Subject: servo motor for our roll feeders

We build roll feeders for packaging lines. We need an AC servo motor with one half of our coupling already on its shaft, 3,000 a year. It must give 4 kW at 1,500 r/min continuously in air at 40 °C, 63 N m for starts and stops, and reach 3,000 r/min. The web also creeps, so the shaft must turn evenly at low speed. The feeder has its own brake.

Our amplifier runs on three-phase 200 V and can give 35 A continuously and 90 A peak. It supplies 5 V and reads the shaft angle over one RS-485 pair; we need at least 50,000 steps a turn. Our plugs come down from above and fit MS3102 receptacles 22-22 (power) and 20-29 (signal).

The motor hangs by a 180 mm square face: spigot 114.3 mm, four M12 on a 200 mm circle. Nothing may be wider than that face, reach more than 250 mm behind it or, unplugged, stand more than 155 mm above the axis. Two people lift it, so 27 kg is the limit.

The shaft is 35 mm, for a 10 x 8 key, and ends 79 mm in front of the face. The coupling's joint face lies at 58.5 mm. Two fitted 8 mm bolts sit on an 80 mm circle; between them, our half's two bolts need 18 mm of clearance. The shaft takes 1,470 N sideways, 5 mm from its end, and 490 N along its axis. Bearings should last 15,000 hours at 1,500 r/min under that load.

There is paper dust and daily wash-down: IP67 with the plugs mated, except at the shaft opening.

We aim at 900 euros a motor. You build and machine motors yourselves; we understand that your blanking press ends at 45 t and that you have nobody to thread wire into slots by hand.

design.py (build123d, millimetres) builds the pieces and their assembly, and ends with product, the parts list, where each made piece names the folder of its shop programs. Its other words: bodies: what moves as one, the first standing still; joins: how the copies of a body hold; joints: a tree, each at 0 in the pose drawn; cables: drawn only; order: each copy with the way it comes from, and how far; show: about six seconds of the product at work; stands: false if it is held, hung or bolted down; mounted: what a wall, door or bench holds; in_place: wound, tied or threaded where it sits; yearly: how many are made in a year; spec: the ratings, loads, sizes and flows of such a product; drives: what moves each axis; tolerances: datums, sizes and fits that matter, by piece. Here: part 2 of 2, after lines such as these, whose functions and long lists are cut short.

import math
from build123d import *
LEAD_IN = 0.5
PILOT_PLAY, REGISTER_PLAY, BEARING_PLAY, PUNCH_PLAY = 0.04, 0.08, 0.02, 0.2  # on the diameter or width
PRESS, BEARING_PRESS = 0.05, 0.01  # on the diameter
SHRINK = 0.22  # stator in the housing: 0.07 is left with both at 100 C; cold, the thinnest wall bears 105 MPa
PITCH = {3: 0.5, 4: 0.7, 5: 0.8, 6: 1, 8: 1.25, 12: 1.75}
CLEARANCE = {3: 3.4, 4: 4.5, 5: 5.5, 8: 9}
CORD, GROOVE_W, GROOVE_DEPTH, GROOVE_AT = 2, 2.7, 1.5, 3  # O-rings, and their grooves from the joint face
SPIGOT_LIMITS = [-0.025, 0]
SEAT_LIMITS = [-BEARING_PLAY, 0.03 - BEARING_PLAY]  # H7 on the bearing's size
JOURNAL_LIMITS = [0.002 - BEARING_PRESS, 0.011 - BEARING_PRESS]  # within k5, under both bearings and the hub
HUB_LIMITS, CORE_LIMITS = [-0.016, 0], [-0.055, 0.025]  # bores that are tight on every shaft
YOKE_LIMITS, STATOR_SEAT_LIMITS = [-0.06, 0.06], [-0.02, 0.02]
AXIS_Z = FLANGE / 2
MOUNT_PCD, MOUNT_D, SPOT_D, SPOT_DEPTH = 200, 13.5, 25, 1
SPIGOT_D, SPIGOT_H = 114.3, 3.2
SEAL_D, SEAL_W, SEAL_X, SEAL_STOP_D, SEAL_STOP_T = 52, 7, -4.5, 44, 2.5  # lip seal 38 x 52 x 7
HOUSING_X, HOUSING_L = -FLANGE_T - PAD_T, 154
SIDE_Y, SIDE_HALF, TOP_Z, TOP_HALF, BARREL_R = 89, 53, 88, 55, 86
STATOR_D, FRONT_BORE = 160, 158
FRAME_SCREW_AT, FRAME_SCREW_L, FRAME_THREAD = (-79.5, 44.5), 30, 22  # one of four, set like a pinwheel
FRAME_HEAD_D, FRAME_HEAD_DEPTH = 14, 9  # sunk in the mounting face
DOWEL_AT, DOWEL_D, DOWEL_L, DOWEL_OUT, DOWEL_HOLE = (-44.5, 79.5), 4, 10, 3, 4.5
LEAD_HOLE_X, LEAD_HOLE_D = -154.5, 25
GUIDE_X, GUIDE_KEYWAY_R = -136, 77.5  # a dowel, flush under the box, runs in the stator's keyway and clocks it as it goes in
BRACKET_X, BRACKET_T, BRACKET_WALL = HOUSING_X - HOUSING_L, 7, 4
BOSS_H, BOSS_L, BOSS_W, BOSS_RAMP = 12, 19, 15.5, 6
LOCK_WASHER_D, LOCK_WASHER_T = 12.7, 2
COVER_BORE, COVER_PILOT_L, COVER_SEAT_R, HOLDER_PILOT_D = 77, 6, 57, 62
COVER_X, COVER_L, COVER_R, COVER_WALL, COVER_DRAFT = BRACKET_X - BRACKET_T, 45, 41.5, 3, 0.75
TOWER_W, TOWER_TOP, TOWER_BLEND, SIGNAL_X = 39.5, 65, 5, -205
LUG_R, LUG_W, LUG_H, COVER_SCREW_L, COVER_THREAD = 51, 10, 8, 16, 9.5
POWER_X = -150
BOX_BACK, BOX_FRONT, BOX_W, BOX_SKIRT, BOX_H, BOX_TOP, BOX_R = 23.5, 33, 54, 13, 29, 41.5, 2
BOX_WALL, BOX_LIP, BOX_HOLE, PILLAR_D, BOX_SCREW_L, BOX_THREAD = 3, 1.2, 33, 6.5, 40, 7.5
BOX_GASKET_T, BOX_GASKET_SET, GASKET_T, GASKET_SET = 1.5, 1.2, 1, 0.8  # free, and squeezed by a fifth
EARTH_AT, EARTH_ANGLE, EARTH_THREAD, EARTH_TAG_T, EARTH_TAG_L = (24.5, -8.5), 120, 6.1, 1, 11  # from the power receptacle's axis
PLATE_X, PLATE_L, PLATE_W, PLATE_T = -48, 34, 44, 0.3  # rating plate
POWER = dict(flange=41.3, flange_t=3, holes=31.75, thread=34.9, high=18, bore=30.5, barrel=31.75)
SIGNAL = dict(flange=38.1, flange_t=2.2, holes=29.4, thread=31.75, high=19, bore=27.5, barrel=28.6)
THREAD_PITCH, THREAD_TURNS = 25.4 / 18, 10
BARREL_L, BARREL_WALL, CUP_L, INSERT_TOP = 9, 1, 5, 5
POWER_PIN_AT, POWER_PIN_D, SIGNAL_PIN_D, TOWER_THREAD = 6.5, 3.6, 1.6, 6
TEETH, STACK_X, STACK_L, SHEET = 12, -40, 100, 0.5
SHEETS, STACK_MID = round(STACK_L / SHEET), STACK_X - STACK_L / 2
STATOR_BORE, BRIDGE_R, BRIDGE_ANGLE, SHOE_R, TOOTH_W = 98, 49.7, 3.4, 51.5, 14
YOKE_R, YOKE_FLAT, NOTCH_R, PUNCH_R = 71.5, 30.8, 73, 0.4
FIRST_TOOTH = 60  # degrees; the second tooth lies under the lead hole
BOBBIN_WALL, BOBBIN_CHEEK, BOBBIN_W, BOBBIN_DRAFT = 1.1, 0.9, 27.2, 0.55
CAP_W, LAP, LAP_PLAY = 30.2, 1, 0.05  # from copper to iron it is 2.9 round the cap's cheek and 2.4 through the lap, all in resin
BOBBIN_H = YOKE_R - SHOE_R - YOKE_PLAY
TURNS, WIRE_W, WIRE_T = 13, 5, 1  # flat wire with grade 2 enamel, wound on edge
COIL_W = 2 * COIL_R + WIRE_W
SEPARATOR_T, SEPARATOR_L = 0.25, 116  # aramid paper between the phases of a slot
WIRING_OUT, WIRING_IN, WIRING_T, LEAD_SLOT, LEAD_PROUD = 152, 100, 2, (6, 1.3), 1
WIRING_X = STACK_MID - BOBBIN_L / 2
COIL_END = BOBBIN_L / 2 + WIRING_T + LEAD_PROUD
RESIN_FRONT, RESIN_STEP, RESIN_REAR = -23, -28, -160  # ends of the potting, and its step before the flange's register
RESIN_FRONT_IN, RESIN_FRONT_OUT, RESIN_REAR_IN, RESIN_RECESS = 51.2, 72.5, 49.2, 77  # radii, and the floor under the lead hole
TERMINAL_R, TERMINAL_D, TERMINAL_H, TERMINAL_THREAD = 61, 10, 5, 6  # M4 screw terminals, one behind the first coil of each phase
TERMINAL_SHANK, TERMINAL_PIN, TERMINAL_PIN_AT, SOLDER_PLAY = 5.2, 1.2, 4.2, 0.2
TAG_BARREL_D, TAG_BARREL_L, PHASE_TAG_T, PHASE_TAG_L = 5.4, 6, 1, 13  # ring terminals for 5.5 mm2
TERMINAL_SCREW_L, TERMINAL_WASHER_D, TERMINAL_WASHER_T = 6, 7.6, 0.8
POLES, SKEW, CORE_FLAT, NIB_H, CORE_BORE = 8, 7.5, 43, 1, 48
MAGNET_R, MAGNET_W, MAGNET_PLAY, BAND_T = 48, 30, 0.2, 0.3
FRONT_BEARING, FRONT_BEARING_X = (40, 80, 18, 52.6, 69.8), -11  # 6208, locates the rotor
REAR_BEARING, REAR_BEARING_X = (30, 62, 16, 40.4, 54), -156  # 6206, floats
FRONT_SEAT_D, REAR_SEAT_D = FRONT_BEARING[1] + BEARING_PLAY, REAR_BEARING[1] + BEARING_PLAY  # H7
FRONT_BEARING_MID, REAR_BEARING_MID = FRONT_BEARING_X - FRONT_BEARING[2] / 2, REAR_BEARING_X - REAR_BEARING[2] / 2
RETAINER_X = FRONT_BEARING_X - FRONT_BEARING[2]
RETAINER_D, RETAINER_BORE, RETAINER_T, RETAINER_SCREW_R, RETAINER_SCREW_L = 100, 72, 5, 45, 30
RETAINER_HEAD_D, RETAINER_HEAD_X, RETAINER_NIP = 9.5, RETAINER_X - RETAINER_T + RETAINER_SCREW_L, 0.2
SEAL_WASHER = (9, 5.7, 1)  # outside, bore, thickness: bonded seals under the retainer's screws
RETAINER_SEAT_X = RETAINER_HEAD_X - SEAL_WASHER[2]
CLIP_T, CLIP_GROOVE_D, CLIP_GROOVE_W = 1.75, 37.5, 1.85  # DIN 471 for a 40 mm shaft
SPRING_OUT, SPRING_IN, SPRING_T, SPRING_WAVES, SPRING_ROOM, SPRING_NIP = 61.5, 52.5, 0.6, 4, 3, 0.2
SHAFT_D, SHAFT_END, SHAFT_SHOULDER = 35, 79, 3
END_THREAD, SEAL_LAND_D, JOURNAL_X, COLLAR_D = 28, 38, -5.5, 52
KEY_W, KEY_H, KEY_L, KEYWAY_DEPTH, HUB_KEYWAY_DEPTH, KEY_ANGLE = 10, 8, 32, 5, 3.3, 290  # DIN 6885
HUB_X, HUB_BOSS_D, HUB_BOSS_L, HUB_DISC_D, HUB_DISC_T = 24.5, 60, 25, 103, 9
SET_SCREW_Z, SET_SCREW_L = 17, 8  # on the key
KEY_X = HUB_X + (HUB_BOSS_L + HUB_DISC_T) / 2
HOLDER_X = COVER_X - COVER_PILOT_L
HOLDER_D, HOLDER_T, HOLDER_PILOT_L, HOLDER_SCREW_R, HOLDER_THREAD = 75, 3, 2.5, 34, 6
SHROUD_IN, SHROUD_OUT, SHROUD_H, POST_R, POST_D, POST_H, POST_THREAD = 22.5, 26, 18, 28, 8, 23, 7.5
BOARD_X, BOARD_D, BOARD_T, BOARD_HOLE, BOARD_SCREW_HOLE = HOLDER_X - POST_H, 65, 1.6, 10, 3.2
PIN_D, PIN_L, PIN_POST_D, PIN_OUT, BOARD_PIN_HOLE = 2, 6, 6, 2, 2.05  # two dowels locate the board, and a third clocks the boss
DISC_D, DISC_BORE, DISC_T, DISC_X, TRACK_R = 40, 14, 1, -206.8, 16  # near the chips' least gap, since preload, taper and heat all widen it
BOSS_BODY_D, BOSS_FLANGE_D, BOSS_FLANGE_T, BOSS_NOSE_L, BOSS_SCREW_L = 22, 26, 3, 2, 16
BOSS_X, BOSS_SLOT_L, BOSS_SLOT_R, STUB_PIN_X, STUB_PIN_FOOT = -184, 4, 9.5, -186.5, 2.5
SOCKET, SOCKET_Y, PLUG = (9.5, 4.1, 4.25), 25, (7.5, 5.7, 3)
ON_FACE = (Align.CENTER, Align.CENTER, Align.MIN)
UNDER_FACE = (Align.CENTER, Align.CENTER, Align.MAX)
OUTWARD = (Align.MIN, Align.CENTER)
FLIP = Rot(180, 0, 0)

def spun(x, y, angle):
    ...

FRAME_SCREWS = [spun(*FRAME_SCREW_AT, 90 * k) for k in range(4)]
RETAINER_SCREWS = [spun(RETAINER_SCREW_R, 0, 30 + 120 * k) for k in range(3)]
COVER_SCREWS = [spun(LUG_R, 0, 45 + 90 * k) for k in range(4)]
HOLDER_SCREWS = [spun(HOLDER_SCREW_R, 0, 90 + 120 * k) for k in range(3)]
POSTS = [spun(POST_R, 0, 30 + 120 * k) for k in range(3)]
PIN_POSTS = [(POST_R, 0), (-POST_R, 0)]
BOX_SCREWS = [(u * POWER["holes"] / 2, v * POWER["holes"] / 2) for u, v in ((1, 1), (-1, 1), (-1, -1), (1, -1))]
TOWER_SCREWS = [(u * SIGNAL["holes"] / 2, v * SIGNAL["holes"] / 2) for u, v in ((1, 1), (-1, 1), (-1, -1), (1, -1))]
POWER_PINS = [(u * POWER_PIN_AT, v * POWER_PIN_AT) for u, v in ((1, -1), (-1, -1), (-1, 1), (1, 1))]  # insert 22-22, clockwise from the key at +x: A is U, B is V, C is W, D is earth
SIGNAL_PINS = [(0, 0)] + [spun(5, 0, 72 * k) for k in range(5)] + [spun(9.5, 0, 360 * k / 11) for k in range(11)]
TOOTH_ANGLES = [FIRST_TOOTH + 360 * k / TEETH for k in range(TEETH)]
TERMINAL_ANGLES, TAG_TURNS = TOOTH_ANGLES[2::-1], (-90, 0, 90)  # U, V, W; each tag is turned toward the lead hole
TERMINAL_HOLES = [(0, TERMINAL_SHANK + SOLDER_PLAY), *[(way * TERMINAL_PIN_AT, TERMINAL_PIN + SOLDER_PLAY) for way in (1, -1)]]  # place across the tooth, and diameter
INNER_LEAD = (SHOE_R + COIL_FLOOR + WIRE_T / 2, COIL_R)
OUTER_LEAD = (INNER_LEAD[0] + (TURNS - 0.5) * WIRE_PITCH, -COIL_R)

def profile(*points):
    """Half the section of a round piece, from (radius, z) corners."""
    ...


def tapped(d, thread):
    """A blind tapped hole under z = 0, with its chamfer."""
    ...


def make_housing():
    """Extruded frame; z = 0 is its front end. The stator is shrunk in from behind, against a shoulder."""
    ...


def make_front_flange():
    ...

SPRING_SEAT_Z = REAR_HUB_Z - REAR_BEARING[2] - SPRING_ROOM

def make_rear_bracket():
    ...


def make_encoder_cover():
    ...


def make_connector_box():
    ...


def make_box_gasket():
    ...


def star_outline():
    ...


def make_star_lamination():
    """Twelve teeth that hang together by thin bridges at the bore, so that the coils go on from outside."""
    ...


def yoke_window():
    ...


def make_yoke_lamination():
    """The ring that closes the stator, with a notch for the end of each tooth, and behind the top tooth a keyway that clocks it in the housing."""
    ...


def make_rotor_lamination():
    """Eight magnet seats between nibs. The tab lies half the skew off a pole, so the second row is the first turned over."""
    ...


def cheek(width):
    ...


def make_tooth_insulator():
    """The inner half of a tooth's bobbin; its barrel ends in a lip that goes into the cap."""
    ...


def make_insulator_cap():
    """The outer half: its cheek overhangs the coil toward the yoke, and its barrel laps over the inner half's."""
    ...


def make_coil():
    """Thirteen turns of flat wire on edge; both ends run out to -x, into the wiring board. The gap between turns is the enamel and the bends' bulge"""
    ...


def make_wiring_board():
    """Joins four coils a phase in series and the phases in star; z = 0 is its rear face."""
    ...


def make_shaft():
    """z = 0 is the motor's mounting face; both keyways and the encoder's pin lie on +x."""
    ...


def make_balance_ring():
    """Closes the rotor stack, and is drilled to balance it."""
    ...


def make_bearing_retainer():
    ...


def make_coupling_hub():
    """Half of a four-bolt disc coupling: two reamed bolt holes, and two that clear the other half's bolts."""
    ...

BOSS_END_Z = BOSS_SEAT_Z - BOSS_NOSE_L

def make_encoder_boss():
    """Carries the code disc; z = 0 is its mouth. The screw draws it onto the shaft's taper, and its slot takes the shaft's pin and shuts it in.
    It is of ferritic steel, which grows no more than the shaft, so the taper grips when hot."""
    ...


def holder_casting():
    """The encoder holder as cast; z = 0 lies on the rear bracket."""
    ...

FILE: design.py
def make_encoder_holder():
    pilot = (HOLDER_PILOT_D - PILOT_PLAY) / 2
    with BuildPart() as holder:
        add(holder_casting())
        revolve(profile((0, 10), (HOLDER_D, 10), (HOLDER_D, 0), (pilot, 0), (pilot, HOLDER_PILOT_L - LEAD_IN), (pilot - LEAD_IN, HOLDER_PILOT_L), (0, HOLDER_PILOT_L)), Axis.Z, mode=Mode.SUBTRACT)
        split(bisect_by=Plane.XY.offset(-POST_H), keep=Keep.TOP)
        with Locations(*HOLDER_SCREWS):
            Hole(CLEARANCE[3] / 2)
        with Locations(*[Pos(x, y, -POST_H) * FLIP for x, y in POSTS]):
            add(tapped(3, POST_THREAD), mode=Mode.SUBTRACT)
        with Locations(*[Pos(x, y, -POST_H) * FLIP for x, y in PIN_POSTS]):
            CounterSinkHole(PIN_D / 2, PIN_D / 2 + 0.3, PIN_L - PIN_OUT + 1, 90)
    return holder.part


def make_encoder_board():
    """z = 0 faces the disc and carries the two optical chips; the other parts and the socket stand on top."""
    with BuildPart() as board:
        with BuildSketch():
            Circle(BOARD_D / 2)
            Circle(BOARD_HOLE / 2, mode=Mode.SUBTRACT)
            with Locations(*POSTS):
                Circle(BOARD_SCREW_HOLE / 2, mode=Mode.SUBTRACT)
            with Locations(*PIN_POSTS):
                Circle(BOARD_PIN_HOLE / 2, mode=Mode.SUBTRACT)
        extrude(amount=BOARD_T)
    return board.part


# Bought parts


def make_magnet():
    """Magnetised through its thickness once the rotor is banded: north and south outward in turn."""
    with BuildPart() as magnet:
        with BuildSketch() as loaf:
            with Locations((-CORE_FLAT, 0)):
                Circle(MAGNET_R)
            Rectangle(MAGNET_R, MAGNET_W, align=OUTWARD, mode=Mode.INTERSECT)
            chamfer(loaf.vertices().group_by(Axis.X)[0], 0.3)
        extrude(amount=STACK_L / 2)
    return magnet.part


def make_ring(outside, bore, thickness):
    with BuildPart() as ring:
        with BuildSketch():
            Circle(outside / 2)
            Circle(bore / 2, mode=Mode.SUBTRACT)
        extrude(amount=thickness)
    return ring.part


def make_inner_ring(bore, outside, width, inner_rim, outer_rim):
    with BuildPart() as ring:
        add(make_ring(inner_rim, bore, width))
        chamfer(ring.edges().filter_by(GeomType.CIRCLE).sort_by(SortBy.RADIUS)[:2], 1)
        with Locations((0, 0, width / 2)):  # raceway
            Torus((bore + outside) / 4, 0.3 * (outside - bore) / 2 + 0.02, mode=Mode.SUBTRACT)
    return ring.part


def make_outer_ring(bore, outside, width, inner_rim, outer_rim):
    """With the seals, which lie back from the faces, and the balls as one ring"""
    gap, rim, r = inner_rim / 2 + 0.04, outer_rim / 2, outside / 2
    with BuildPart() as ring:
        revolve(profile((gap, 0.6), (rim, 0.6), (rim, 0), (r - 1, 0), (r, 1), (r, width - 1), (r - 1, width), (rim, width), (rim, width - 0.6), (gap, width - 0.6)), Axis.Z)
        with Locations((0, 0, width / 2)):
            Torus((bore + outside) / 4, 0.3 * (outside - bore) / 2)
    return ring.part


def make_circlip():
    with BuildPart() as clip:
        with BuildSketch():
            with Locations((-1, 0)):
                Circle(CLIP_GROOVE_D / 2 + 3.4)
            with Locations((22, 3.6), (22, -3.6)):
                Circle(3.2)
                Circle(1.25, mode=Mode.SUBTRACT)
            Circle(CLIP_GROOVE_D / 2, mode=Mode.SUBTRACT)
            Rectangle(CLIP_GROOVE_D, 2, align=OUTWARD, mode=Mode.SUBTRACT)
        extrude(amount=CLIP_T)
    return clip.part


def make_wave_spring():
    """Free it is 5 high; drawn only a little higher than its room"""
    swing = SPRING_ROOM + 2 * SPRING_NIP - SPRING_T
    with BuildPart() as spring:
        for half in (0, 180):
            rims = [Edge.make_spline([Vector(*spun(d / 2, 0, a), swing * (1 - math.cos(math.radians(SPRING_WAVES * a))) / 2) for a in range(half, half + 181, 9)],
                                     [Vector(*spun(0, 1, a)) for a in (half, half + 180)]) for d in (SPRING_IN, SPRING_OUT)]
            add(Solid.extrude(Face.make_surface_from_curves(*rims), (0, 0, SPRING_T)))
    return spring.part


def make_lip_seal():
    """Its lip is drawn 0.2 into the shaft, and its rubber jacket as squeezed by the bore."""
    r, land = SEAL_D / 2, SEAL_LAND_D / 2
    with BuildPart() as seal:
        revolve(profile((r - LEAD_IN, 0), (r, LEAD_IN), (r, SEAL_W), (r - 1.5, SEAL_W), (r - 1.5, 1.5), (land + 2, 1.5), (land + 2, SEAL_W - 1), (land + 0.6, SEAL_W - 1),
                        (land - 0.2, SEAL_W - 2.5), (land + 0.8, 1.5), (land + 0.8, 0)), Axis.Z)
    return seal.part


def make_o_ring(bore):
    with BuildPart() as ring:
        Torus((bore + CORD) / 2, CORD / 2)
    return ring.part


def make_key():
    with BuildPart() as key:
        with BuildSketch():
            SlotOverall(KEY_L, KEY_W)
        extrude(amount=KEY_H)
    return key.part


def make_cap_screw(d, length):
    head, socket = {3: (5.5, 2.5), 4: (7, 3), 5: (8.5, 4), 8: (13, 6)}[d]
    with BuildPart() as screw:
        revolve(profile((0, d), (head / 2 - d / 10, d), (head / 2, 0.9 * d), (head / 2, 0), (d / 2, 0), (d / 2, 0.4 - length), (d / 2 - 0.4, -length), (0, -length)), Axis.Z)
        with BuildSketch(Plane.XY.offset(d)):
            RegularPolygon(socket / 2, 6, major_radius=False)
        extrude(amount=-0.55 * d, mode=Mode.SUBTRACT)
    return screw.part


def make_pan_screw(d, length):
    head, high = {3: (5.6, 2.4), 4: (8, 3.1)}[d]
    with BuildPart() as screw:
        Cylinder(head / 2, high, align=ON_FACE)
        fillet(screw.edges().sort_by(Axis.Z)[-1], 0.55 * high)
        Cylinder(d / 2, length, align=UNDER_FACE)
        with BuildSketch(Plane.XY.offset(high)):
            Rectangle(d, d / 5)
            Rectangle(d / 5, d)
        extrude(amount=-high / 2, mode=Mode.SUBTRACT)
    return screw.part


def make_set_screw(d, length):
    with BuildPart() as screw:
        Cylinder(d / 2, length, align=UNDER_FACE)
        chamfer(screw.edges().filter_by(GeomType.CIRCLE), 0.6)
        with BuildSketch():
            RegularPolygon(d / 4, 6, major_radius=False)
        extrude(amount=-0.45 * d, mode=Mode.SUBTRACT)
    return screw.part


def make_dowel(d, length):
    with BuildPart() as dowel:
        Cylinder(d / 2, length, align=ON_FACE)
        chamfer(dowel.edges().filter_by(GeomType.CIRCLE), d / 10)
    return dowel.part


def make_receptacle(flange, flange_t, holes, thread, high, bore, barrel):
    """The shell; z = 0 is the underside of the square flange."""
    r, top = thread / 2, flange_t + high
    ridges = [(r - dip, top - (k + part) * THREAD_PITCH) for k in range(THREAD_TURNS) for dip, part in ((0.75, 0), (0, 0.4), (0, 0.6))]
    with BuildPart() as shell:
        with BuildSketch():
            RectangleRounded(flange, flange, 3)
            with GridLocations(holes, holes, 2, 2):
                Circle(3.2 / 2, mode=Mode.SUBTRACT)
        extrude(amount=flange_t)
        revolve(profile((0, INSERT_TOP), (bore / 2, INSERT_TOP), (bore / 2, top), *ridges, (r - 0.75, top - THREAD_TURNS * THREAD_PITCH), (r - 0.75, 0),
                        (barrel / 2, 0), (barrel / 2, -BARREL_L), (0, -BARREL_L)), Axis.Z)
        Hole(barrel / 2 - BARREL_WALL)
        with Locations((bore / 2, 0, INSERT_TOP)):  # polarising key
            Box(2.4, 2, top - INSERT_TOP - 1, align=ON_FACE)
    return shell.part


def make_insert(pins, pin_d, barrel):
    """The insulator that carries the contacts, bonded into the shell."""
    with BuildPart() as insert:
        with BuildSketch(Plane.XY.offset(-BARREL_L)):
            Circle(barrel / 2 - BARREL_WALL - PILOT_PLAY / 2)
            with Locations(*pins):
                Circle((pin_d + PILOT_PLAY) / 2, mode=Mode.SUBTRACT)
        extrude(amount=BARREL_L + INSERT_TOP)
    return insert.part


def make_contact(d, tip):
    """A pin with its solder cup."""
    with BuildPart() as contact:
        with Locations((0, 0, -BARREL_L - CUP_L)):
            Cylinder(d / 2, BARREL_L + CUP_L + tip, align=ON_FACE)
        fillet(contact.edges().sort_by(Axis.Z)[-1], 0.4 * d)
    return contact.part


def make_receptacle_gasket(flange, holes, barrel, **_):
    with BuildPart() as gasket:
        with BuildSketch():
            RectangleRounded(flange, flange, 3)
            Circle(barrel / 2 + 0.5, mode=Mode.SUBTRACT)
            with GridLocations(holes, holes, 2, 2):
                Circle(CLEARANCE[3] / 2, mode=Mode.SUBTRACT)
        extrude(amount=GASKET_T)
    return gasket.part


def make_lead_bush():
    r = (LEAD_HOLE_D - PUNCH_PLAY) / 2
    with BuildPart() as bush:
        revolve(profile((r - 0.6, 0.8), (r + 1.3, 0.8), (r + 1.3, 0), (r, 0), (r, -7.5), (r - 0.4, -8), (r - 1, -8), (r - 1, 0.4)), Axis.Z)
    return bush.part


def make_phase_separator():
    """A strip folded to a U, in the slot on +x: its legs spring against the two coils, between their cheeks."""
    low, high, slot = SHOE_R + BOBBIN_CHEEK, SHOE_R + BOBBIN_H - BOBBIN_CHEEK, -180 / TEETH
    side = [spun(x, COIL_W / 2 + off, slot) for x, off in ((low, 0), (high, 0), (high, SEPARATOR_T), (low + SEPARATOR_T, SEPARATOR_T))]
    with BuildPart() as separator:
        with BuildSketch():
            Polygon(*side, *[(x, -y) for x, y in side[::-1]], align=None)
        extrude(amount=SEPARATOR_L / 2, both=True)
    return separator.part


POLE = Plane((SHOE_R, 0, 0), x_dir=(0, 0, 1), z_dir=(1, 0, 0)).location  # a bobbin's place on the tooth on +x


def wound_pole():
    """The room of a bobbin with its coil and the coil's ends, and of the tooth within it."""
    with BuildPart() as pole:
        extrude(cheek(BOBBIN_W), amount=BOBBIN_CHEEK)
        with BuildSketch():
            SlotCenterToCenter(STACK_L, COIL_W)
        extrude(amount=BOBBIN_H)
        with BuildSketch(Plane.XY.offset(BOBBIN_H)):
            add(cheek(CAP_W))
        extrude(amount=-BOBBIN_CHEEK)
        with Locations((0, 0, BOBBIN_H)):
            Box(STACK_L, TOOTH_W + 2, NOTCH_R + 1 - SHOE_R - BOBBIN_H, align=ON_FACE)
        with Locations(*[(0, -y, x - SHOE_R) for x, y in (INNER_LEAD, OUTER_LEAD)]):
            Box(COIL_END, WIRE_W, WIRE_T, align=(Align.MAX, Align.CENTER, Align.CENTER))
    return pole.part


def make_stator_resin():
    """Poured under vacuum in the housing, round a mandrel: it fills the slots and buries the end turns and the wiring board, and only the terminals stand out.
    z = 0 is the middle of the stack. What it fills between turns, inside the bobbins and in the keyway isn't drawn"""
    end, front, step, rear = STACK_L / 2, *(x - STACK_MID for x in (RESIN_FRONT, RESIN_STEP, RESIN_REAR))
    with BuildPart() as resin:
        with BuildSketch(Plane.XY.rotated((0, 0, FIRST_TOOTH))):
            add(yoke_window())
            add(star_outline(), mode=Mode.SUBTRACT)
        extrude(amount=end, both=True)
        revolve(profile((RESIN_FRONT_IN, end), (FRONT_BORE / 2, end), (FRONT_BORE / 2, step), (RESIN_FRONT_OUT + LEAD_IN, step), (RESIN_FRONT_OUT, front), (RESIN_FRONT_IN, front)), Axis.Z)
        revolve(profile((RESIN_REAR_IN, -end), (STATOR_D / 2, -end), (STATOR_D / 2, rear), (RESIN_REAR_IN, rear)), Axis.Z)
        with Locations(*[Rot(0, 0, angle) * POLE for angle in TOOTH_ANGLES]):
            add(wound_pole(), mode=Mode.SUBTRACT)
        with PolarLocations(0, TEETH, FIRST_TOOTH + 180 / TEETH):
            add(make_phase_separator(), mode=Mode.SUBTRACT)
        with Locations((0, 0, WIRING_X - WIRING_T - STACK_MID)):
            add(make_ring(WIRING_OUT, WIRING_IN, WIRING_T), mode=Mode.SUBTRACT)
            with Locations(*[spun(TERMINAL_R, 0, angle) for angle in TERMINAL_ANGLES]):
                Cylinder(TERMINAL_D / 2, TERMINAL_H, align=UNDER_FACE, mode=Mode.SUBTRACT)
        with Locations(Pos(0, RESIN_RECESS, LEAD_HOLE_X - STACK_MID) * Rot(-90, 0, 0)):
            Cylinder(LEAD_HOLE_D / 2, TOP_Z - RESIN_RECESS, align=ON_FACE, mode=Mode.SUBTRACT)
    return resin.part


def make_phase_terminal():
    """A screw terminal with a blind thread; z = 0 lies on the wiring board, in which its shank and two pins are soldered."""
    with BuildPart() as terminal:
        Cylinder(TERMINAL_D / 2, TERMINAL_H, align=ON_FACE)
        for across, d in TERMINAL_HOLES:
            with Locations((0, across)):
                Cylinder((d - SOLDER_PLAY) / 2, WIRING_T, align=UNDER_FACE)
        with Locations((0, 0, TERMINAL_H)):
            Hole(4 / 2, TERMINAL_THREAD)
    return terminal.part


def make_phase_tag():
    """A ring terminal whose sleeved barrel lies in line with its tongue. The barrel is drawn solid"""
    with BuildPart() as tag:
        with BuildSketch():
            Circle(4.2)
            Rectangle(PHASE_TAG_L, 4, align=OUTWARD)
            Circle(4.3 / 2, mode=Mode.SUBTRACT)
        extrude(amount=PHASE_TAG_T)
        with BuildSketch(Plane.YZ.offset(PHASE_TAG_L)):
            with Locations((0, PHASE_TAG_T / 2)):
                Circle(TAG_BARREL_D / 2)
        extrude(amount=-TAG_BARREL_L)
    return tag.part


def make_earth_tag():
    with BuildPart() as tag:
        with BuildSketch():
            Circle(4.2)
            Rectangle(EARTH_TAG_L, 4, align=OUTWARD)
            Circle(4.3 / 2, mode=Mode.SUBTRACT)
        extrude(amount=EARTH_TAG_T)
        with BuildSketch(Plane.YZ.offset(EARTH_TAG_L)):
            with Locations((0, 3.2)):
                Circle(TAG_BARREL_D / 2)
        extrude(amount=-TAG_BARREL_L)
    return tag.part


def make_block(length, width, height):
    with BuildPart() as block:
        Box(length, width, height, align=ON_FACE)
    return block.part


def make_harness_socket():
    """Five poles, open toward +y; its roof has the slot for the plug's key."""
    with BuildPart() as socket:
        Box(*SOCKET, align=ON_FACE)
        with Locations((0, PLUG[1] / 2 - 1, 0.6)):
            Box(PLUG[0] - PRESS, *PLUG[1:], align=ON_FACE, mode=Mode.SUBTRACT)
            Box(2, PLUG[1], SOCKET[2], align=ON_FACE, mode=Mode.SUBTRACT)
    return socket.part


def make_harness_plug():
    with BuildPart() as plug:
        Box(*PLUG, align=ON_FACE)
        Box(2, PLUG[1], SOCKET[2], align=ON_FACE)
    return plug.part


def make_rating_plate():
    with BuildPart() as plate:
        with BuildSketch():
            RectangleRounded(PLATE_L, PLATE_W, 2)
        extrude(amount=PLATE_T)
    return plate.part


def on_axis(x, turn=0):
    return Plane((x, 0, AXIS_Z), x_dir=(0, 1, 0), z_dir=(1, 0, 0)).location * Rot(0, 0, turn)


def on_top(x, height, y=0):
    return Pos(x, y, AXIS_Z + height)


POWER_Z = TOP_Z + BOX_H + GASKET_SET
SIGNAL_Z = TOWER_TOP + GASKET_SET
WASHER_T = 0.5

if __name__ == "__main__":
    star, yoke, core = make_star_lamination(), make_yoke_lamination(), make_rotor_lamination()
    insulator, cap, coil, separator = make_tooth_insulator(), make_insulator_cap(), make_coil(), make_phase_separator()
    magnet, ring, pin, chip = make_magnet(), make_balance_ring(), make_dowel(PIN_D, PIN_L), make_block(5, 5, 1)
    frame_screw, lock_washer, dowel = make_cap_screw(8, FRAME_SCREW_L), make_ring(LOCK_WASHER_D, 8.1, LOCK_WASHER_T), make_dowel(DOWEL_D, DOWEL_L)
    retainer_screw, cover_screw, holder_screw = make_cap_screw(5, RETAINER_SCREW_L), make_cap_screw(4, COVER_SCREW_L), make_cap_screw(3, 8)
    box_screw, short_screw, washer = make_pan_screw(3, BOX_SCREW_L), make_pan_screw(3, 8), make_ring(7, 3.2, WASHER_T)
    seal_washer = make_ring(*SEAL_WASHER)
    power_pin, signal_pin = make_contact(POWER_PIN_D, 19), make_contact(SIGNAL_PIN_D, 17)
    terminal, tag, terminal_screw, terminal_washer = make_phase_terminal(), make_phase_tag(), make_pan_screw(4, TERMINAL_SCREW_L), make_ring(TERMINAL_WASHER_D, 4.1, TERMINAL_WASHER_T)
    poles = [on_axis(STACK_MID, angle) * POLE for angle in TOOTH_ANGLES]
    terminals = [on_axis(WIRING_X - WIRING_T, angle) * Pos(TERMINAL_R, 0) * FLIP for angle in TERMINAL_ANGLES]
    rows = [on_axis(STACK_MID, KEY_ANGLE), on_axis(STACK_MID, KEY_ANGLE) * FLIP]
    board, power, signal = on_axis(BOARD_X) * Rot(0, 180, 0), on_top(POWER_X, POWER_Z), on_top(SIGNAL_X, SIGNAL_Z)
    radial = on_axis(0, KEY_ANGLE) * Rot(0, 90, 0)
    assembly = Compound(children=[
        on_axis(HOUSING_X) * make_housing(),  # Housing-1
        on_axis(0) * make_front_flange(),  # Front flange-1
        on_axis(BRACKET_X) * make_rear_bracket(),  # Rear bracket-1
        on_axis(COVER_X) * make_encoder_cover(),  # Encoder cover-1
        on_top(POWER_X, TOP_Z) * make_connector_box(),  # Connector box-1
        on_top(POWER_X, TOP_Z) * make_box_gasket(),  # Box gasket-1
        on_top(PLATE_X, TOP_Z) * make_rating_plate(),  # Rating plate-1
        *[on_axis(-FRAME_HEAD_DEPTH) * Pos(x, y) * frame_screw for x, y in FRAME_SCREWS],  # Frame screw
        *[on_axis(BRACKET_X - BOSS_H - LOCK_WASHER_T) * Pos(x, y) * FLIP * frame_screw for x, y in FRAME_SCREWS],  # Bracket screw
        *[on_axis(BRACKET_X - BOSS_H) * Pos(x, y) * FLIP * lock_washer for x, y in FRAME_SCREWS],  # Lock washer
        on_axis(HOUSING_X + DOWEL_OUT - DOWEL_L) * Pos(*DOWEL_AT) * dowel,  # Dowel-1
        on_axis(BRACKET_X - DOWEL_OUT) * Pos(*DOWEL_AT) * dowel,  # Dowel-2
        on_top(GUIDE_X, TOP_Z - DOWEL_L) * dowel,  # Dowel-3
        on_axis(HOUSING_X - GROOVE_AT) * make_o_ring(FRONT_BORE - 2 * GROOVE_DEPTH),  # Flange O-ring-1
        on_axis(BRACKET_X + GROOVE_AT) * make_o_ring(STATOR_D - 2 * GROOVE_DEPTH),  # Bracket O-ring-1
        on_axis(COVER_X - GROOVE_AT) * make_o_ring(COVER_BORE - 2 * GROOVE_DEPTH),  # Cover O-ring-1
        *[on_axis(COVER_X - LUG_H) * Pos(x, y) * FLIP * cover_screw for x, y in COVER_SCREWS],  # Cover screw
        *[on_axis(STACK_X - (k + 1) * SHEET, FIRST_TOOTH) * star for k in range(SHEETS)],  # Star lamination
        *[on_axis(STACK_X - (k + 1) * SHEET, FIRST_TOOTH) * yoke for k in range(SHEETS)],  # Yoke lamination
        *[pole * insulator for pole in poles],  # Tooth insulator
        *[pole * coil for pole in poles],  # Coil
        *[pole * Pos(0, 0, BOBBIN_H) * FLIP * cap for pole in poles],  # Insulator cap
        *[on_axis(STACK_MID, angle + 180 / TEETH) * separator for angle in TOOTH_ANGLES],  # Phase separator
        on_axis(WIRING_X - WIRING_T) * make_wiring_board(),  # Wiring board-1
        *[place * terminal for place in terminals],  # Phase terminal
        on_axis(STACK_MID) * make_stator_resin(),  # Stator resin-1
        *[place * Pos(0, 0, TERMINAL_H) * Rot(0, 0, -turn) * tag for place, turn in zip(terminals, TAG_TURNS)],  # Phase tag
        *[place * Pos(0, 0, TERMINAL_H + PHASE_TAG_T) * terminal_washer for place in terminals],  # Terminal washer
        *[place * Pos(0, 0, TERMINAL_H + PHASE_TAG_T + TERMINAL_WASHER_T) * terminal_screw for place in terminals],  # Terminal screw
        on_axis(0, KEY_ANGLE) * make_shaft(),  # Shaft-1
        *[rows[0] * Pos(0, 0, STACK_L / 2 - (k + 1) * SHEET) * core for k in range(SHEETS // 2)],  # Rotor lamination
        *[rows[1] * Pos(0, 0, k * SHEET) * core for k in range(SHEETS // 2)],  # Rotor lamination
        *[row * Rot(0, 0, SKEW / 2 + 360 * k / POLES) * Pos(CORE_FLAT, 0) * magnet for row in rows for k in range(POLES)],  # Magnet
        on_axis(STACK_X - STACK_L) * make_ring(2 * (MAGNET_R + BAND_T), 2 * MAGNET_R, STACK_L),  # Magnet band-1
        *[row * Pos(0, 0, STACK_L / 2) * ring for row in rows],  # Balance ring
        on_axis(RETAINER_X) * make_inner_ring(*FRONT_BEARING),  # Front bearing inner ring-1
        on_axis(RETAINER_X) * make_outer_ring(*FRONT_BEARING),  # Front bearing outer ring-1
        on_axis(REAR_BEARING_X - REAR_BEARING[2]) * make_inner_ring(*REAR_BEARING),  # Rear bearing inner ring-1
        on_axis(REAR_BEARING_X - REAR_BEARING[2]) * make_outer_ring(*REAR_BEARING),  # Rear bearing outer ring-1
        on_axis(FRONT_BEARING_X) * make_circlip(),  # Circlip-1
        on_axis(RETAINER_X - RETAINER_T) * make_bearing_retainer(),  # Bearing retainer-1
        *[on_axis(RETAINER_SEAT_X) * Pos(x, y) * seal_washer for x, y in RETAINER_SCREWS],  # Seal washer
        *[on_axis(RETAINER_HEAD_X) * Pos(x, y) * retainer_screw for x, y in RETAINER_SCREWS],  # Retainer screw

        on_axis(BRACKET_X + SPRING_SEAT_Z - SPRING_NIP) * make_wave_spring(),  # Wave spring-1
        on_axis(SEAL_X) * make_lip_seal(),  # Lip seal-1
        radial * Pos(-KEY_X, 0, SHAFT_D / 2 - KEYWAY_DEPTH) * make_key(),  # Key-1
        on_axis(HUB_X, KEY_ANGLE) * make_coupling_hub(),  # Coupling hub-1
        radial * Pos(-HUB_X - SET_SCREW_Z, 0, SHAFT_D / 2 - KEYWAY_DEPTH + KEY_H + SET_SCREW_L) * make_set_screw(8, SET_SCREW_L),  # Set screw-1
        radial * Pos(-STUB_PIN_X, 0, STUB_PIN_FOOT) * pin,  # Encoder pin-1
        on_axis(BOSS_X, KEY_ANGLE) * make_encoder_boss(),  # Encoder boss-1
        on_axis(DISC_X - DISC_T) * make_ring(DISC_D, DISC_BORE, DISC_T),  # Code disc-1
        on_axis(BOSS_X + BOSS_END_Z) * FLIP * make_cap_screw(4, BOSS_SCREW_L),  # Boss screw-1
        on_axis(HOLDER_X) * make_encoder_holder(),  # Encoder holder-1
        *[on_axis(HOLDER_X - HOLDER_T) * Pos(x, y) * FLIP * holder_screw for x, y in HOLDER_SCREWS],  # Holder screw
        *[on_axis(BOARD_X - PIN_OUT) * Pos(x, y) * pin for x, y in PIN_POSTS],  # Encoder pin
        board * make_encoder_board(),  # Encoder board-1
        *[board * Pos(x, y, BOARD_T) * short_screw for x, y in POSTS],  # Board screw
        *[board * Pos(0, way * TRACK_R) * FLIP * chip for way in (-1, 1)],  # Optical chip
        board * Pos(0, SOCKET_Y, BOARD_T) * make_harness_socket(),  # Harness socket-1
        board * Pos(0, SOCKET_Y + PLUG[1] / 2 - 1, BOARD_T + 0.6) * make_harness_plug(),  # Harness plug-1
        on_top(SIGNAL_X, TOWER_TOP) * make_receptacle_gasket(**SIGNAL),  # Signal gasket-1
        signal * make_receptacle(**SIGNAL),  # Signal receptacle-1
        signal * make_insert(SIGNAL_PINS, SIGNAL_PIN_D, SIGNAL["barrel"]),  # Signal insert-1
        *[signal * Pos(x, y) * signal_pin for x, y in SIGNAL_PINS],  # Signal contact
        *[signal * Pos(x, y, SIGNAL["flange_t"]) * short_screw for x, y in TOWER_SCREWS],  # Tower screw
        on_top(LEAD_HOLE_X, TOP_Z) * make_lead_bush(),  # Lead bush-1
        on_top(POWER_X, TOP_Z) * Pos(*EARTH_AT) * Rot(0, 0, EARTH_ANGLE) * make_earth_tag(),  # Earth tag-1
        on_top(POWER_X, TOP_Z + EARTH_TAG_T) * Pos(*EARTH_AT) * make_pan_screw(4, 6),  # Earth screw-1
        on_top(POWER_X, TOP_Z + BOX_H) * make_receptacle_gasket(**POWER),  # Power gasket-1
        power * make_receptacle(**POWER),  # Power receptacle-1
        power * make_insert(POWER_PINS, POWER_PIN_D, POWER["barrel"]),  # Power insert-1
        *[power * Pos(x, y) * power_pin for x, y in POWER_PINS],  # Power contact
        *[power * Pos(x, y, POWER["flange_t"]) * washer for x, y in BOX_SCREWS],  # Box washer
        *[power * Pos(x, y, POWER["flange_t"] + WASHER_T) * box_screw for x, y in BOX_SCREWS],  # Box screw
    ])


def copies(name, count, first=1):
    return [f"{name}-{k}" for k in range(first, first + count)]


def put(names, way, travel):
    return {"put": [names] if isinstance(names, str) else names, "from": way, "travel": travel}


def stacked(names, way, travel):
    return [put(name, way, travel) for name in names]


def bonded(names):
    return [[a, b, "glue"] for a, b in zip(names, names[1:])]


def locked(names, into):
    return [[name, into, "glue"] for name in names]


def outward(angle):
    return [0, *spun(1, 0, angle)]


def made(folder, material, finish):
    return {"folder": folder, "material": material, "finish": finish}


def bought(name, material, finish, grams, **more):
    return {"bought": name, "material": material, "finish": finish, "grams": grams, **more}


def shank(d, length):
    return [{"male": True, "d": d, "pitch": PITCH[d], "from": [0, 0, 0], "to": [0, 0, -length]}]


def fits(*rounds):
    """Round faces about a piece's z, each as (diameter, z, limits)."""
    return {"features": [{"at": [0, 0, z], "d": d, "size": limits} for d, z, limits in rounds]}


def lead(d, finish, *points):
    return {"d": d, "finish": finish, "through": [["frame", [x, y, AXIS_Z + z], way] for x, y, z, way in points]}


FRONT, REAR, UP, DOWN = [1, 0, 0], [-1, 0, 0], [0, 0, 1], [0, 0, -1]
BLACK, OLIVE, IRON = "#20231f paint", "#464b38 paint", "electrical steel M400-50A"
STARS, YOKES, CORES = copies("Star lamination", SHEETS), copies("Yoke lamination", SHEETS), copies("Rotor lamination", SHEETS)
INSULATORS, COILS, CAPS, SEPARATORS = (copies(name, TEETH) for name in ("Tooth insulator", "Coil", "Insulator cap", "Phase separator"))
MAGNETS = copies("Magnet", 2 * POLES)
POWER_CUPS, SIGNAL_CUPS = POWER_Z - BARREL_L - CUP_L, SIGNAL_Z - BARREL_L - CUP_L
PHASE_X = WIRING_X - WIRING_T - TERMINAL_H - PHASE_TAG_T / 2
PLUG_X, PLUG_Z = BOARD_X - BOARD_T - 0.6 - PLUG[2] / 2, SOCKET_Y + PLUG[1] - 1
POWER_RECEPTACLE = "sealed receptacle MS3102R22-22P, 4 pins, 46 A 500 V"
SIGNAL_RECEPTACLE = "sealed receptacle MS3102R20-29P, 17 pins"
BRACKET_SCREW = f"socket screw M8 x {FRAME_SCREW_L} with captive spring washer"
BOX_SCREW = f"pan head screw M3 x {BOX_SCREW_L} with captive washer"
TERMINAL_SCREW = f"pan head screw M4 x {TERMINAL_SCREW_L} with captive spring washer"
FRONT_BEARING_NAME, REAR_BEARING_NAME = "sealed ball bearing 6208-2RS 40 x 80 x 18", "sealed ball bearing 6206-2RS 30 x 62 x 16"


def phase_lead(k, colour, *places):
    """From its tag on the stator, by these places in the bush and the box, straight up to its cup: it has no slack that could swing or chafe."""
    (u, v), angle = POWER_PINS[k], TERMINAL_ANGLES[k]
    (y, z), way = spun(TERMINAL_R, 0, angle), spun(1, 0, angle + TAG_TURNS[k])
    return lead(4, colour, (PHASE_X, y + PHASE_TAG_L * way[0], z + PHASE_TAG_L * way[1], [0, *way]), *places, (POWER_X + u, v, POWER_CUPS, UP))


def earth_lead():
    """Lies once round the inside of the box: its tag is screwed down while the box is held aside, and it is the last lead to go taut."""
    (u, v), bend, dive, ring = POWER_PINS[3], 11, -70, 17
    level, mouth, z = spun(bend, 0, dive), spun(EARTH_TAG_L, 0, EARTH_ANGLE), POWER_CUPS - bend
    loop = [(*spun(r, 0, angle), [*spun(0, -1, angle), 0]) for r, angle in ((ring + 1.5, 270), (ring, 225), (ring, 180), (ring, 135), (ring, 90), (ring, 45))]
    return lead(3.6, "green rubber", (POWER_X + u, v, POWER_CUPS, DOWN), (POWER_X + u + level[0], v + level[1], z, [*spun(1, 0, dive), 0]), *[(POWER_X + x, y, z, way) for x, y, way in loop],
                (POWER_X + EARTH_AT[0] + mouth[0], EARTH_AT[1] + mouth[1], TOP_Z + 3.2, [*spun(-1, 0, EARTH_ANGLE), 0]))


def signal_lead(k, colour, pin):
    """Folded once in the tower, so that the cover draws back 40 and frees the plug."""
    y, (u, v), bend, x, z = 1.25 * (k - 2), SIGNAL_PINS[pin], 3.5, SIGNAL_X + 9, 39
    return lead(1, colour, (PLUG_X, y, PLUG_Z, UP), (PLUG_X + z - PLUG_Z, y, z, FRONT), (x, y, z, FRONT), (x + bend, y, z + bend, UP), (x, y, z + 2 * bend, REAR),
                (SIGNAL_X + u + 5.5, 0.85 * v, z + 2 * bend, REAR), (SIGNAL_X + u, v, SIGNAL_CUPS, UP))


product = {
    "name": "AC servo motor 4 kW with coupling hub",
    "yearly": 3000,
    "pieces": {
        "Housing": made("housing", "aluminium 6063-T6", BLACK),
        "Front flange": made("front_flange", "aluminium A356", BLACK),
        "Rear bracket": made("rear_bracket", "aluminium A380", BLACK),
        "Encoder cover": made("encoder_cover", "aluminium A380", BLACK),
        "Connector box": made("connector_box", "aluminium A380", BLACK),
        "Box gasket": made("box_gasket", "rubber NBR", "black rubber"),
        "Star lamination": made("star_lamination", IRON, "steel"),
        "Yoke lamination": made("yoke_lamination", IRON, "steel"),
        "Rotor lamination": made("rotor_lamination", IRON, "steel"),
        "Tooth insulator": made("tooth_insulator", "PPS-GF40", "#d9cba3 plastic"),
        "Insulator cap": made("insulator_cap", "PPS-GF40", "#d9cba3 plastic"),
        "Coil": made("coil", "copper", "copper"),
        "Wiring board": made("wiring_board", "FR4", "green"),
        "Shaft": made("shaft", "steel C45", "steel"),
        "Balance ring": made("balance_ring", "stainless steel 303", "stainless steel"),
        "Bearing retainer": made("bearing_retainer", "mild steel S235", "zinc steel"),
        "Coupling hub": made("coupling_hub", "steel C45", "blackened steel"),
        "Encoder boss": made("encoder_boss", "stainless steel 430", "stainless steel"),
        "Encoder holder": made("encoder_holder", "aluminium A380", "aluminium"),
        "Encoder board": made("encoder_board", "FR4", "green"),
        "Phase separator": bought(f"formed slot separator, aramid paper {SEPARATOR_T}, class H, cut to {SEPARATOR_L}", "aramid paper", "#e8dfc0 plastic", 1),
        "Stator resin": bought("filled epoxy potting resin, class H, 1 W/m K, 20 kV/mm", "epoxy", "#3a2f28 plastic", 720),
        "Magnet": bought("NdFeB loaf magnet N38SH 50 x 30 x 5, nickel plated", "NdFeB", "nickel", 47),
        "Magnet band": bought("glass-fibre banding tape 0.3, epoxy prepreg", "glass fibre", "#b9b27a plastic", 17),
        "Front bearing inner ring": bought(FRONT_BEARING_NAME, "bearing steel 100Cr6", "steel", 115),
        "Front bearing outer ring": bought(FRONT_BEARING_NAME, "bearing steel 100Cr6", "steel", 255),
        "Rear bearing inner ring": bought(REAR_BEARING_NAME, "bearing steel 100Cr6", "steel", 65),
        "Rear bearing outer ring": bought(REAR_BEARING_NAME, "bearing steel 100Cr6", "steel", 135),
        "Circlip": bought("circlip DIN 471 40 x 1.75", "spring steel", "blackened steel", 6, flexible=True),
        "Wave spring": bought("wave spring washer 61.5 x 52.5 x 0.6, 4 waves, 5 high, 165 N at 3", "spring steel", "blackened steel", 4, flexible=True),
        "Lip seal": bought("radial shaft seal 38 x 52 x 7 NBR", "rubber NBR", "black rubber", 11),
        "Flange O-ring": {"bought": f"ORING {FRONT_BORE - 2 * GROOVE_DEPTH:g}x{CORD}"},
        "Bracket O-ring": {"bought": f"ORING {STATOR_D - 2 * GROOVE_DEPTH:g}x{CORD}"},
        "Cover O-ring": {"bought": f"ORING {COVER_BORE - 2 * GROOVE_DEPTH:g}x{CORD}"},
        "Key": bought(f"parallel key DIN 6885 A {KEY_W} x {KEY_H} x {KEY_L}", "steel C45", "steel", 19),
        "Set screw": {"bought": f"ISO4026 M8x{SET_SCREW_L}"},
        "Frame screw": {"bought": f"ISO4762 M8x{FRAME_SCREW_L}", "finish": "zinc steel"},
        "Bracket screw": bought(BRACKET_SCREW, "steel", "zinc steel", 17, threads=shank(8, FRAME_SCREW_L)),
        "Lock washer": bought(BRACKET_SCREW, "spring steel", "zinc steel", 1),
        "Dowel": {"bought": f"ISO2338 {DOWEL_D}x{DOWEL_L}"},
        "Encoder pin": {"bought": f"ISO2338 {PIN_D}x{PIN_L}"},
        "Retainer screw": {"bought": f"ISO4762 M5x{RETAINER_SCREW_L}", "finish": "zinc steel"},
        "Seal washer": bought("bonded seal M5, 5.7 x 9 x 1, steel with an NBR lip", "steel", "zinc steel", 0.3),
        "Cover screw": {"bought": f"ISO4762 M4x{COVER_SCREW_L}", "finish": "zinc steel"},
        "Boss screw": {"bought": f"ISO4762 M4x{BOSS_SCREW_L}"},
        "Holder screw": {"bought": "ISO4762 M3x8"},
        "Board screw": {"bought": "ISO7045 M3x8"},
        "Tower screw": {"bought": "ISO7045 M3x8"},
        "Box screw": bought(BOX_SCREW, "steel", "zinc steel", 2, threads=shank(3, BOX_SCREW_L)),
        "Box washer": bought(BOX_SCREW, "steel", "zinc steel", 0.1),
        "Earth screw": {"bought": "ISO7045 M4x6"},
        "Earth tag": bought("toothed ring terminal M4 for 5.5 mm2, protective earth", "copper", "tin", 2),
        "Phase terminal": bought("solder-in screw terminal M4, blind thread, two pins, 50 A", "brass", "tin", 3,
                                 threads=[{"male": False, "d": 4, "pitch": PITCH[4], "from": [0, 0, TERMINAL_H], "to": [0, 0, TERMINAL_H - TERMINAL_THREAD]}]),
        "Phase tag": bought("sleeved ring terminal M4 for 5.5 mm2, 50 A", "copper", "tin", 2),
        "Terminal screw": bought(TERMINAL_SCREW, "steel", "zinc steel", 1.3, threads=shank(4, TERMINAL_SCREW_L)),
        "Terminal washer": bought(TERMINAL_SCREW, "spring steel", "zinc steel", 0.2),
        "Lead bush": bought("flanged insulating bush 25 x 8, PA6", "PA6", "black plastic", 1),
        "Power receptacle": bought(POWER_RECEPTACLE, "aluminium", OLIVE, 30),
        "Power insert": bought(POWER_RECEPTACLE, "rubber CR", "black rubber", 11),
        "Power contact": bought(POWER_RECEPTACLE, "brass", "silver", 3),
        "Power gasket": bought("flange gasket for receptacle size 22, NBR 1", "rubber NBR", "black rubber", 1),
        "Signal receptacle": bought(SIGNAL_RECEPTACLE, "aluminium", OLIVE, 25),
        "Signal insert": bought(SIGNAL_RECEPTACLE, "rubber CR", "black rubber", 8),
        "Signal contact": bought(SIGNAL_RECEPTACLE, "brass", "silver", 0.5),
        "Signal gasket": bought("flange gasket for receptacle size 20, NBR 1", "rubber NBR", "black rubber", 1),
        "Code disc": bought("reflective glass code disc 40 x 14 x 1, 16 bit", "glass", "chrome", 3),
        "Optical chip": bought("reflective optical encoder chip 5 V, QFN 5 x 5, for a gap of 1 to 2, to 115 C", "epoxy", "black plastic", 0.1),
        "Harness socket": bought("socket JST SM05B-GHS-TB, 5 poles, keyed", "PA6", "white plastic", 0.2),
        "Harness plug": bought("plug JST GHR-05V-S, 5 poles, keyed", "PA6", "white plastic", 0.2),
        "Rating plate": bought("self-adhesive aluminium rating plate 34 x 44", "aluminium", "aluminium", 1),
    },
    "tolerances": {
        "Front flange": fits((SPIGOT_D, SPIGOT_H / 2, SPIGOT_LIMITS), (FRONT_SEAT_D, FRONT_BEARING_MID, SEAT_LIMITS)),
        "Rear bracket": fits((REAR_SEAT_D, REAR_BEARING_MID - BRACKET_X, SEAT_LIMITS)),
        "Shaft": fits(*[(d + BEARING_PRESS, x, JOURNAL_LIMITS) for d, x in ((SHAFT_D, KEY_X), (FRONT_BEARING[0], FRONT_BEARING_MID), (REAR_BEARING[0], REAR_BEARING_MID))]),
        "Coupling hub": fits((SHAFT_D, HUB_BOSS_L / 2, HUB_LIMITS)),
        "Rotor lamination": fits((CORE_BORE, SHEET / 2, CORE_LIMITS)),
        "Yoke lamination": fits((STATOR_D + SHRINK, SHEET / 2, YOKE_LIMITS)),
        "Housing": fits((STATOR_D, STACK_MID - HOUSING_X, STATOR_SEAT_LIMITS)),
    },
    "bodies": {
        "frame": ["Housing-1"],
        "rotor": ["Shaft-1", *CORES, *MAGNETS, "Magnet band-1", *copies("Balance ring", 2), "Front bearing inner ring-1", "Rear bearing inner ring-1", "Circlip-1",
                  "Key-1", "Coupling hub-1", "Set screw-1", "Encoder pin-1", "Encoder boss-1", "Code disc-1", "Boss screw-1"],
    },
    "joins": [
        *bonded(STARS), *bonded(YOKES), *bonded(CORES[:SHEETS // 2]), *bonded(CORES[SHEETS // 2:]),  # bonding varnish, baked
        *[["Housing-1", name, "press"] for name in YOKES],
        *[[STARS[k], YOKES[k], "press"] for k in (0, -1)],
        *[[CORES[k], "Shaft-1", "press"] for k in (0, SHEETS // 2 - 1, SHEETS // 2, -1)],
        *[["Stator resin-1", name, "glue"] for name in ("Housing-1", STARS[0], STARS[-1], YOKES[0], YOKES[-1], *INSULATORS, *COILS, *CAPS, *SEPARATORS, "Wiring board-1")],
        *[[name, "Wiring board-1", "solder"] for name in COILS + copies("Phase terminal", 3)],
        *[[magnet, CORES[k // POLES * SHEETS // 2], "glue"] for k, magnet in enumerate(MAGNETS)],  # to every sheet of its row
        ["Balance ring-1", CORES[0], "glue"], ["Balance ring-2", CORES[-1], "glue"],
        *[["Magnet band-1", magnet, "glue"] for magnet in MAGNETS],
        *[[name, "Shaft-1", "press"] for name in (*copies("Balance ring", 2), "Front bearing inner ring-1", "Rear bearing inner ring-1", "Coupling hub-1")],
        ["Circlip-1", "Shaft-1", "snap"],
        ["Lip seal-1", "Front flange-1", "press"],
        *[[name, "Housing-1", "press"] for name in copies("Dowel", 3)],
        ["Encoder pin-1", "Shaft-1", "press"],
        *[[name, "Encoder holder-1", "press"] for name in copies("Encoder pin", 2, 2)],
        ["Lead bush-1", "Housing-1", "glue"],  # silicone
        ["Code disc-1", "Encoder boss-1", "glue"],
        *[[name, "Encoder board-1", "solder"] for name in copies("Optical chip", 2)],
        ["Harness socket-1", "Encoder board-1", "solder"],
        ["Harness plug-1", "Harness socket-1", "press"],  # it also latches
        *[[name, "Power insert-1", "glue"] for name in ("Power receptacle-1", *copies("Power contact", len(POWER_PINS)))],
        *[[name, "Signal insert-1", "glue"] for name in ("Signal receptacle-1", *copies("Signal contact", len(SIGNAL_PINS)))],
        ["Rating plate-1", "Housing-1", "glue"],
        # Thread locker of a grade that hand tools undo. The retainer's screws and the boss's take 2 N m, and the receptacles' 0.5, which squeezes their gaskets.
        *locked(copies("Frame screw", 4) + copies("Box screw", 4), "Housing-1"),
        *locked(copies("Retainer screw", 3), "Bearing retainer-1"),
        *locked(copies("Cover screw", 4) + copies("Holder screw", 3), "Rear bracket-1"),
        *locked(copies("Tower screw", 4), "Encoder cover-1"),
        *locked(copies("Board screw", 3), "Encoder holder-1"),
        *locked(["Boss screw-1"], "Shaft-1"),
        *locked(["Set screw-1"], "Coupling hub-1"),
    ],
    "joints": [{"name": "shaft", "type": "hinge", "on": "frame", "moves": "rotor", "at": [0, 0, AXIS_Z], "axis": FRONT}],
    # Direct drive, no brake. With 52 turns a phase and the magnets at 100 C: 53 V at 1000 r/min, rated torque at 29 A and peak at 80 A.
    "drives": [{"joint": "shaft", "by": [STARS[0], MAGNETS[0]], "rated": 25.5, "peak": 63, "speed": 3000 * 6, "brake": False}],
    # Power: the outside amplifier gives three phases of 200 V, 29 A rated and 80 A peak, at the power receptacle. Pins A (U), B (V) and C (W) reach the wiring
    # board's terminals by three leads of 5.5 mm2; pin D is earth, screwed to the housing. Fuses, overload trip and stop circuit are the amplifier's.
    # The paint is masked under the earth tag, the box's lip and the registers, so that every casting is earthed.
    # Encoder: the amplifier gives 5 V, 0.1 A at the signal receptacle. Five wires (5 V, 0 V, RS-485 A and B, shield) reach the encoder board's plug.
    # Its two chips read opposite sides of the disc, and their mean cancels what is left of run-out and bearing play.
    "cables": [
        phase_lead(0, "red rubber", (-161.5, -5, 80, [0.3, 0.1, 1]), (-152.5, -5.8, 91.5, [1, -0.1, 0.8])),
        phase_lead(1, "white rubber", (-163, 0, 85, [0.1, -0.05, 1])),
        phase_lead(2, "black rubber", (-162.2, 5, 80, [0.1, -0.1, 1])),
        earth_lead(),
        *[signal_lead(k, colour, pin) for k, (colour, pin) in enumerate((("red rubber", 13), ("black rubber", 4), ("blue rubber", 0), ("yellow rubber", 3), ("green rubber", 10)))],
    ],
    "order": [
        {"group": "yoke", "steps": [{"put": YOKES[:1]}, *stacked(YOKES[1:], REAR, 5)]},
        {"group": "stator", "steps": [
            {"put": STARS[:1]}, *stacked(STARS[1:], REAR, 5),
            *[put(name, outward(angle), 30) for k, angle in enumerate(TOOTH_ANGLES) for name in (INSULATORS[k], COILS[k], CAPS[k])],
            put("@yoke", FRONT, 120),  # at 180 C it has 0.2 of play over the teeth, and drops onto the jig's ledge, flush with the star
            put(SEPARATORS, FRONT, 130),
            put("Wiring board-1", REAR, 10),
            put(copies("Phase terminal", 3), REAR, 10),
        ]},
        {"group": "flange", "steps": [{"put": ["Front flange-1"]}, put("Lip seal-1", FRONT, 15)]},
        {"group": "rotor", "steps": [
            {"put": ["Shaft-1"]},
            put("Encoder pin-1", outward(KEY_ANGLE), 6),
            put("Balance ring-1", REAR, 170),
            *stacked(CORES, REAR, 170),
            put("Balance ring-2", REAR, 70),
            *[put(magnet, outward(KEY_ANGLE + (1 if k < POLES else -1) * (SKEW / 2 + 360 * k / POLES)), 10) for k, magnet in enumerate(MAGNETS)],
            {"put": ["Magnet band-1"], "in_place": "wound"},
            put(["Rear bearing inner ring-1", "Rear bearing outer ring-1"], REAR, 50),
            put("Bearing retainer-1", FRONT, 120),
            put(["Front bearing inner ring-1", "Front bearing outer ring-1"], FRONT, 115),
            put("Circlip-1", FRONT, 95),
            put("@flange", FRONT, 115),  # a greased sleeve leads the seal's lip over the keyway and onto its land
            put(copies("Seal washer", 3), FRONT, 15),
            put(copies("Retainer screw", 3), FRONT, 40),
            put("Key-1", outward(KEY_ANGLE), 10),
            put("Coupling hub-1", FRONT, 60),  # the shaft's shoulder behind the rear bearing stands on a tube anvil, so that no bearing takes the press
            put("Set screw-1", outward(KEY_ANGLE), 35),
            put("Flange O-ring-1", REAR, 185),
        ]},
        {"group": "bracket", "steps": [{"put": ["Rear bracket-1"]}, put("Bracket O-ring-1", FRONT, 25), put("Cover O-ring-1", REAR, 10), put("Wave spring-1", FRONT, 25)]},
        # The boss turns on a taper mandrel under a microscope; the disc is centred by its track, with its index over the slot, and bonded by UV light.
        {"group": "disc", "steps": [{"put": ["Encoder boss-1"]}, put("Code disc-1", REAR, 5)]},
        {"group": "holder", "steps": [{"put": ["Encoder holder-1"]}, put(copies("Encoder pin", 2, 2), REAR, 6)]},
        {"group": "board", "steps": [{"put": ["Encoder board-1"]}, put(copies("Optical chip", 2), FRONT, 5), put("Harness socket-1", REAR, 5)]},
        {"group": "cover", "steps": [
            {"put": ["Encoder cover-1"]},
            put("Signal gasket-1", UP, 30),
            put(["Signal receptacle-1", "Signal insert-1", *copies("Signal contact", len(SIGNAL_PINS))], UP, 45),
            put(copies("Tower screw", 4), UP, 35),
        ]},
        {"group": "box", "steps": [
            {"put": ["Connector box-1"]},
            put("Power gasket-1", UP, 5),
            put(["Power receptacle-1", "Power insert-1", *copies("Power contact", 4)], UP, 20),  # with its four leads soldered on, and their tags crimped
        ]},
        {"put": ["Housing-1"]},
        put("Dowel-1", FRONT, 10),
        put("Dowel-2", REAR, 10),
        put("Dowel-3", UP, 12),
        put("@stator", REAR, 155),  # at 150 C the housing has 0.26 of play; the keyway runs on the dowel, up to the shoulder
        {"put": ["Stator resin-1"], "in_place": "poured"},
        put("Lead bush-1", UP, 12),
        put("Box gasket-1", UP, 10),
        put("Earth tag-1", UP, 10),
        put("Earth screw-1", UP, 10),
        put("@box", UP, 20),  # the phase leads go down through the bush, and are screwed on from the open rear end
        put(copies("Box screw", 4) + copies("Box washer", 4), UP, 65),
        put(copies("Phase tag", 3), REAR, 15),
        put(copies("Terminal screw", 3) + copies("Terminal washer", 3), REAR, 20),
        put("@rotor", FRONT, 190),  # on a guide, against the magnets' pull
        put(copies("Frame screw", 4), FRONT, 45),
        put("@bracket", REAR, 50),
        put(copies("Bracket screw", 4) + copies("Lock washer", 4), REAR, 35),
        put("@holder", REAR, 25),
        put(copies("Holder screw", 3), REAR, 30),
        put("@disc", REAR, 25),
        put("Boss screw-1", REAR, 20),
        put("@board", REAR, 10),
        put(copies("Board screw", 3), REAR, 12),
        put("Harness plug-1", UP, 10),  # direct current then locks the rotor on a pole, and the angle that is read goes into the board's memory
        put("@cover", REAR, 40),
        put(copies("Cover screw", 4), REAR, 55),
        put("Rating plate-1", UP, 10),
    ],
    "show": [
        {"move": {"shaft": 90}, "seconds": 0.7},
        {"move": {"shaft": 180}, "seconds": 0.7},
        {"move": {"shaft": 1260}, "seconds": 2.6},
        {"move": {"shaft": 720}, "seconds": 2},
    ],
    "stands": False,
    "mounted": ["Front flange-1"],
    "spec": {
        "grams": 24040,
        "size": [305, 180, 229],
        "volts": 200,
        "watts": 4000,
        "ip": 67,  # with both plugs mated, and but for the shaft opening
        "mates": [["Front flange-1", f"PCD {MOUNT_PCD}"]],
        "loads": [
            {"joint": "shaft", "newton_metres": 63},
            {"on": "Shaft-1", "newtons": 1470, "way": DOWN, "at": [SHAFT_END - 5, 0, AXIS_Z]},
            {"on": "Shaft-1", "newtons": 490, "way": REAR, "at": [SHAFT_END, 0, AXIS_Z]},
        ],
    },
}
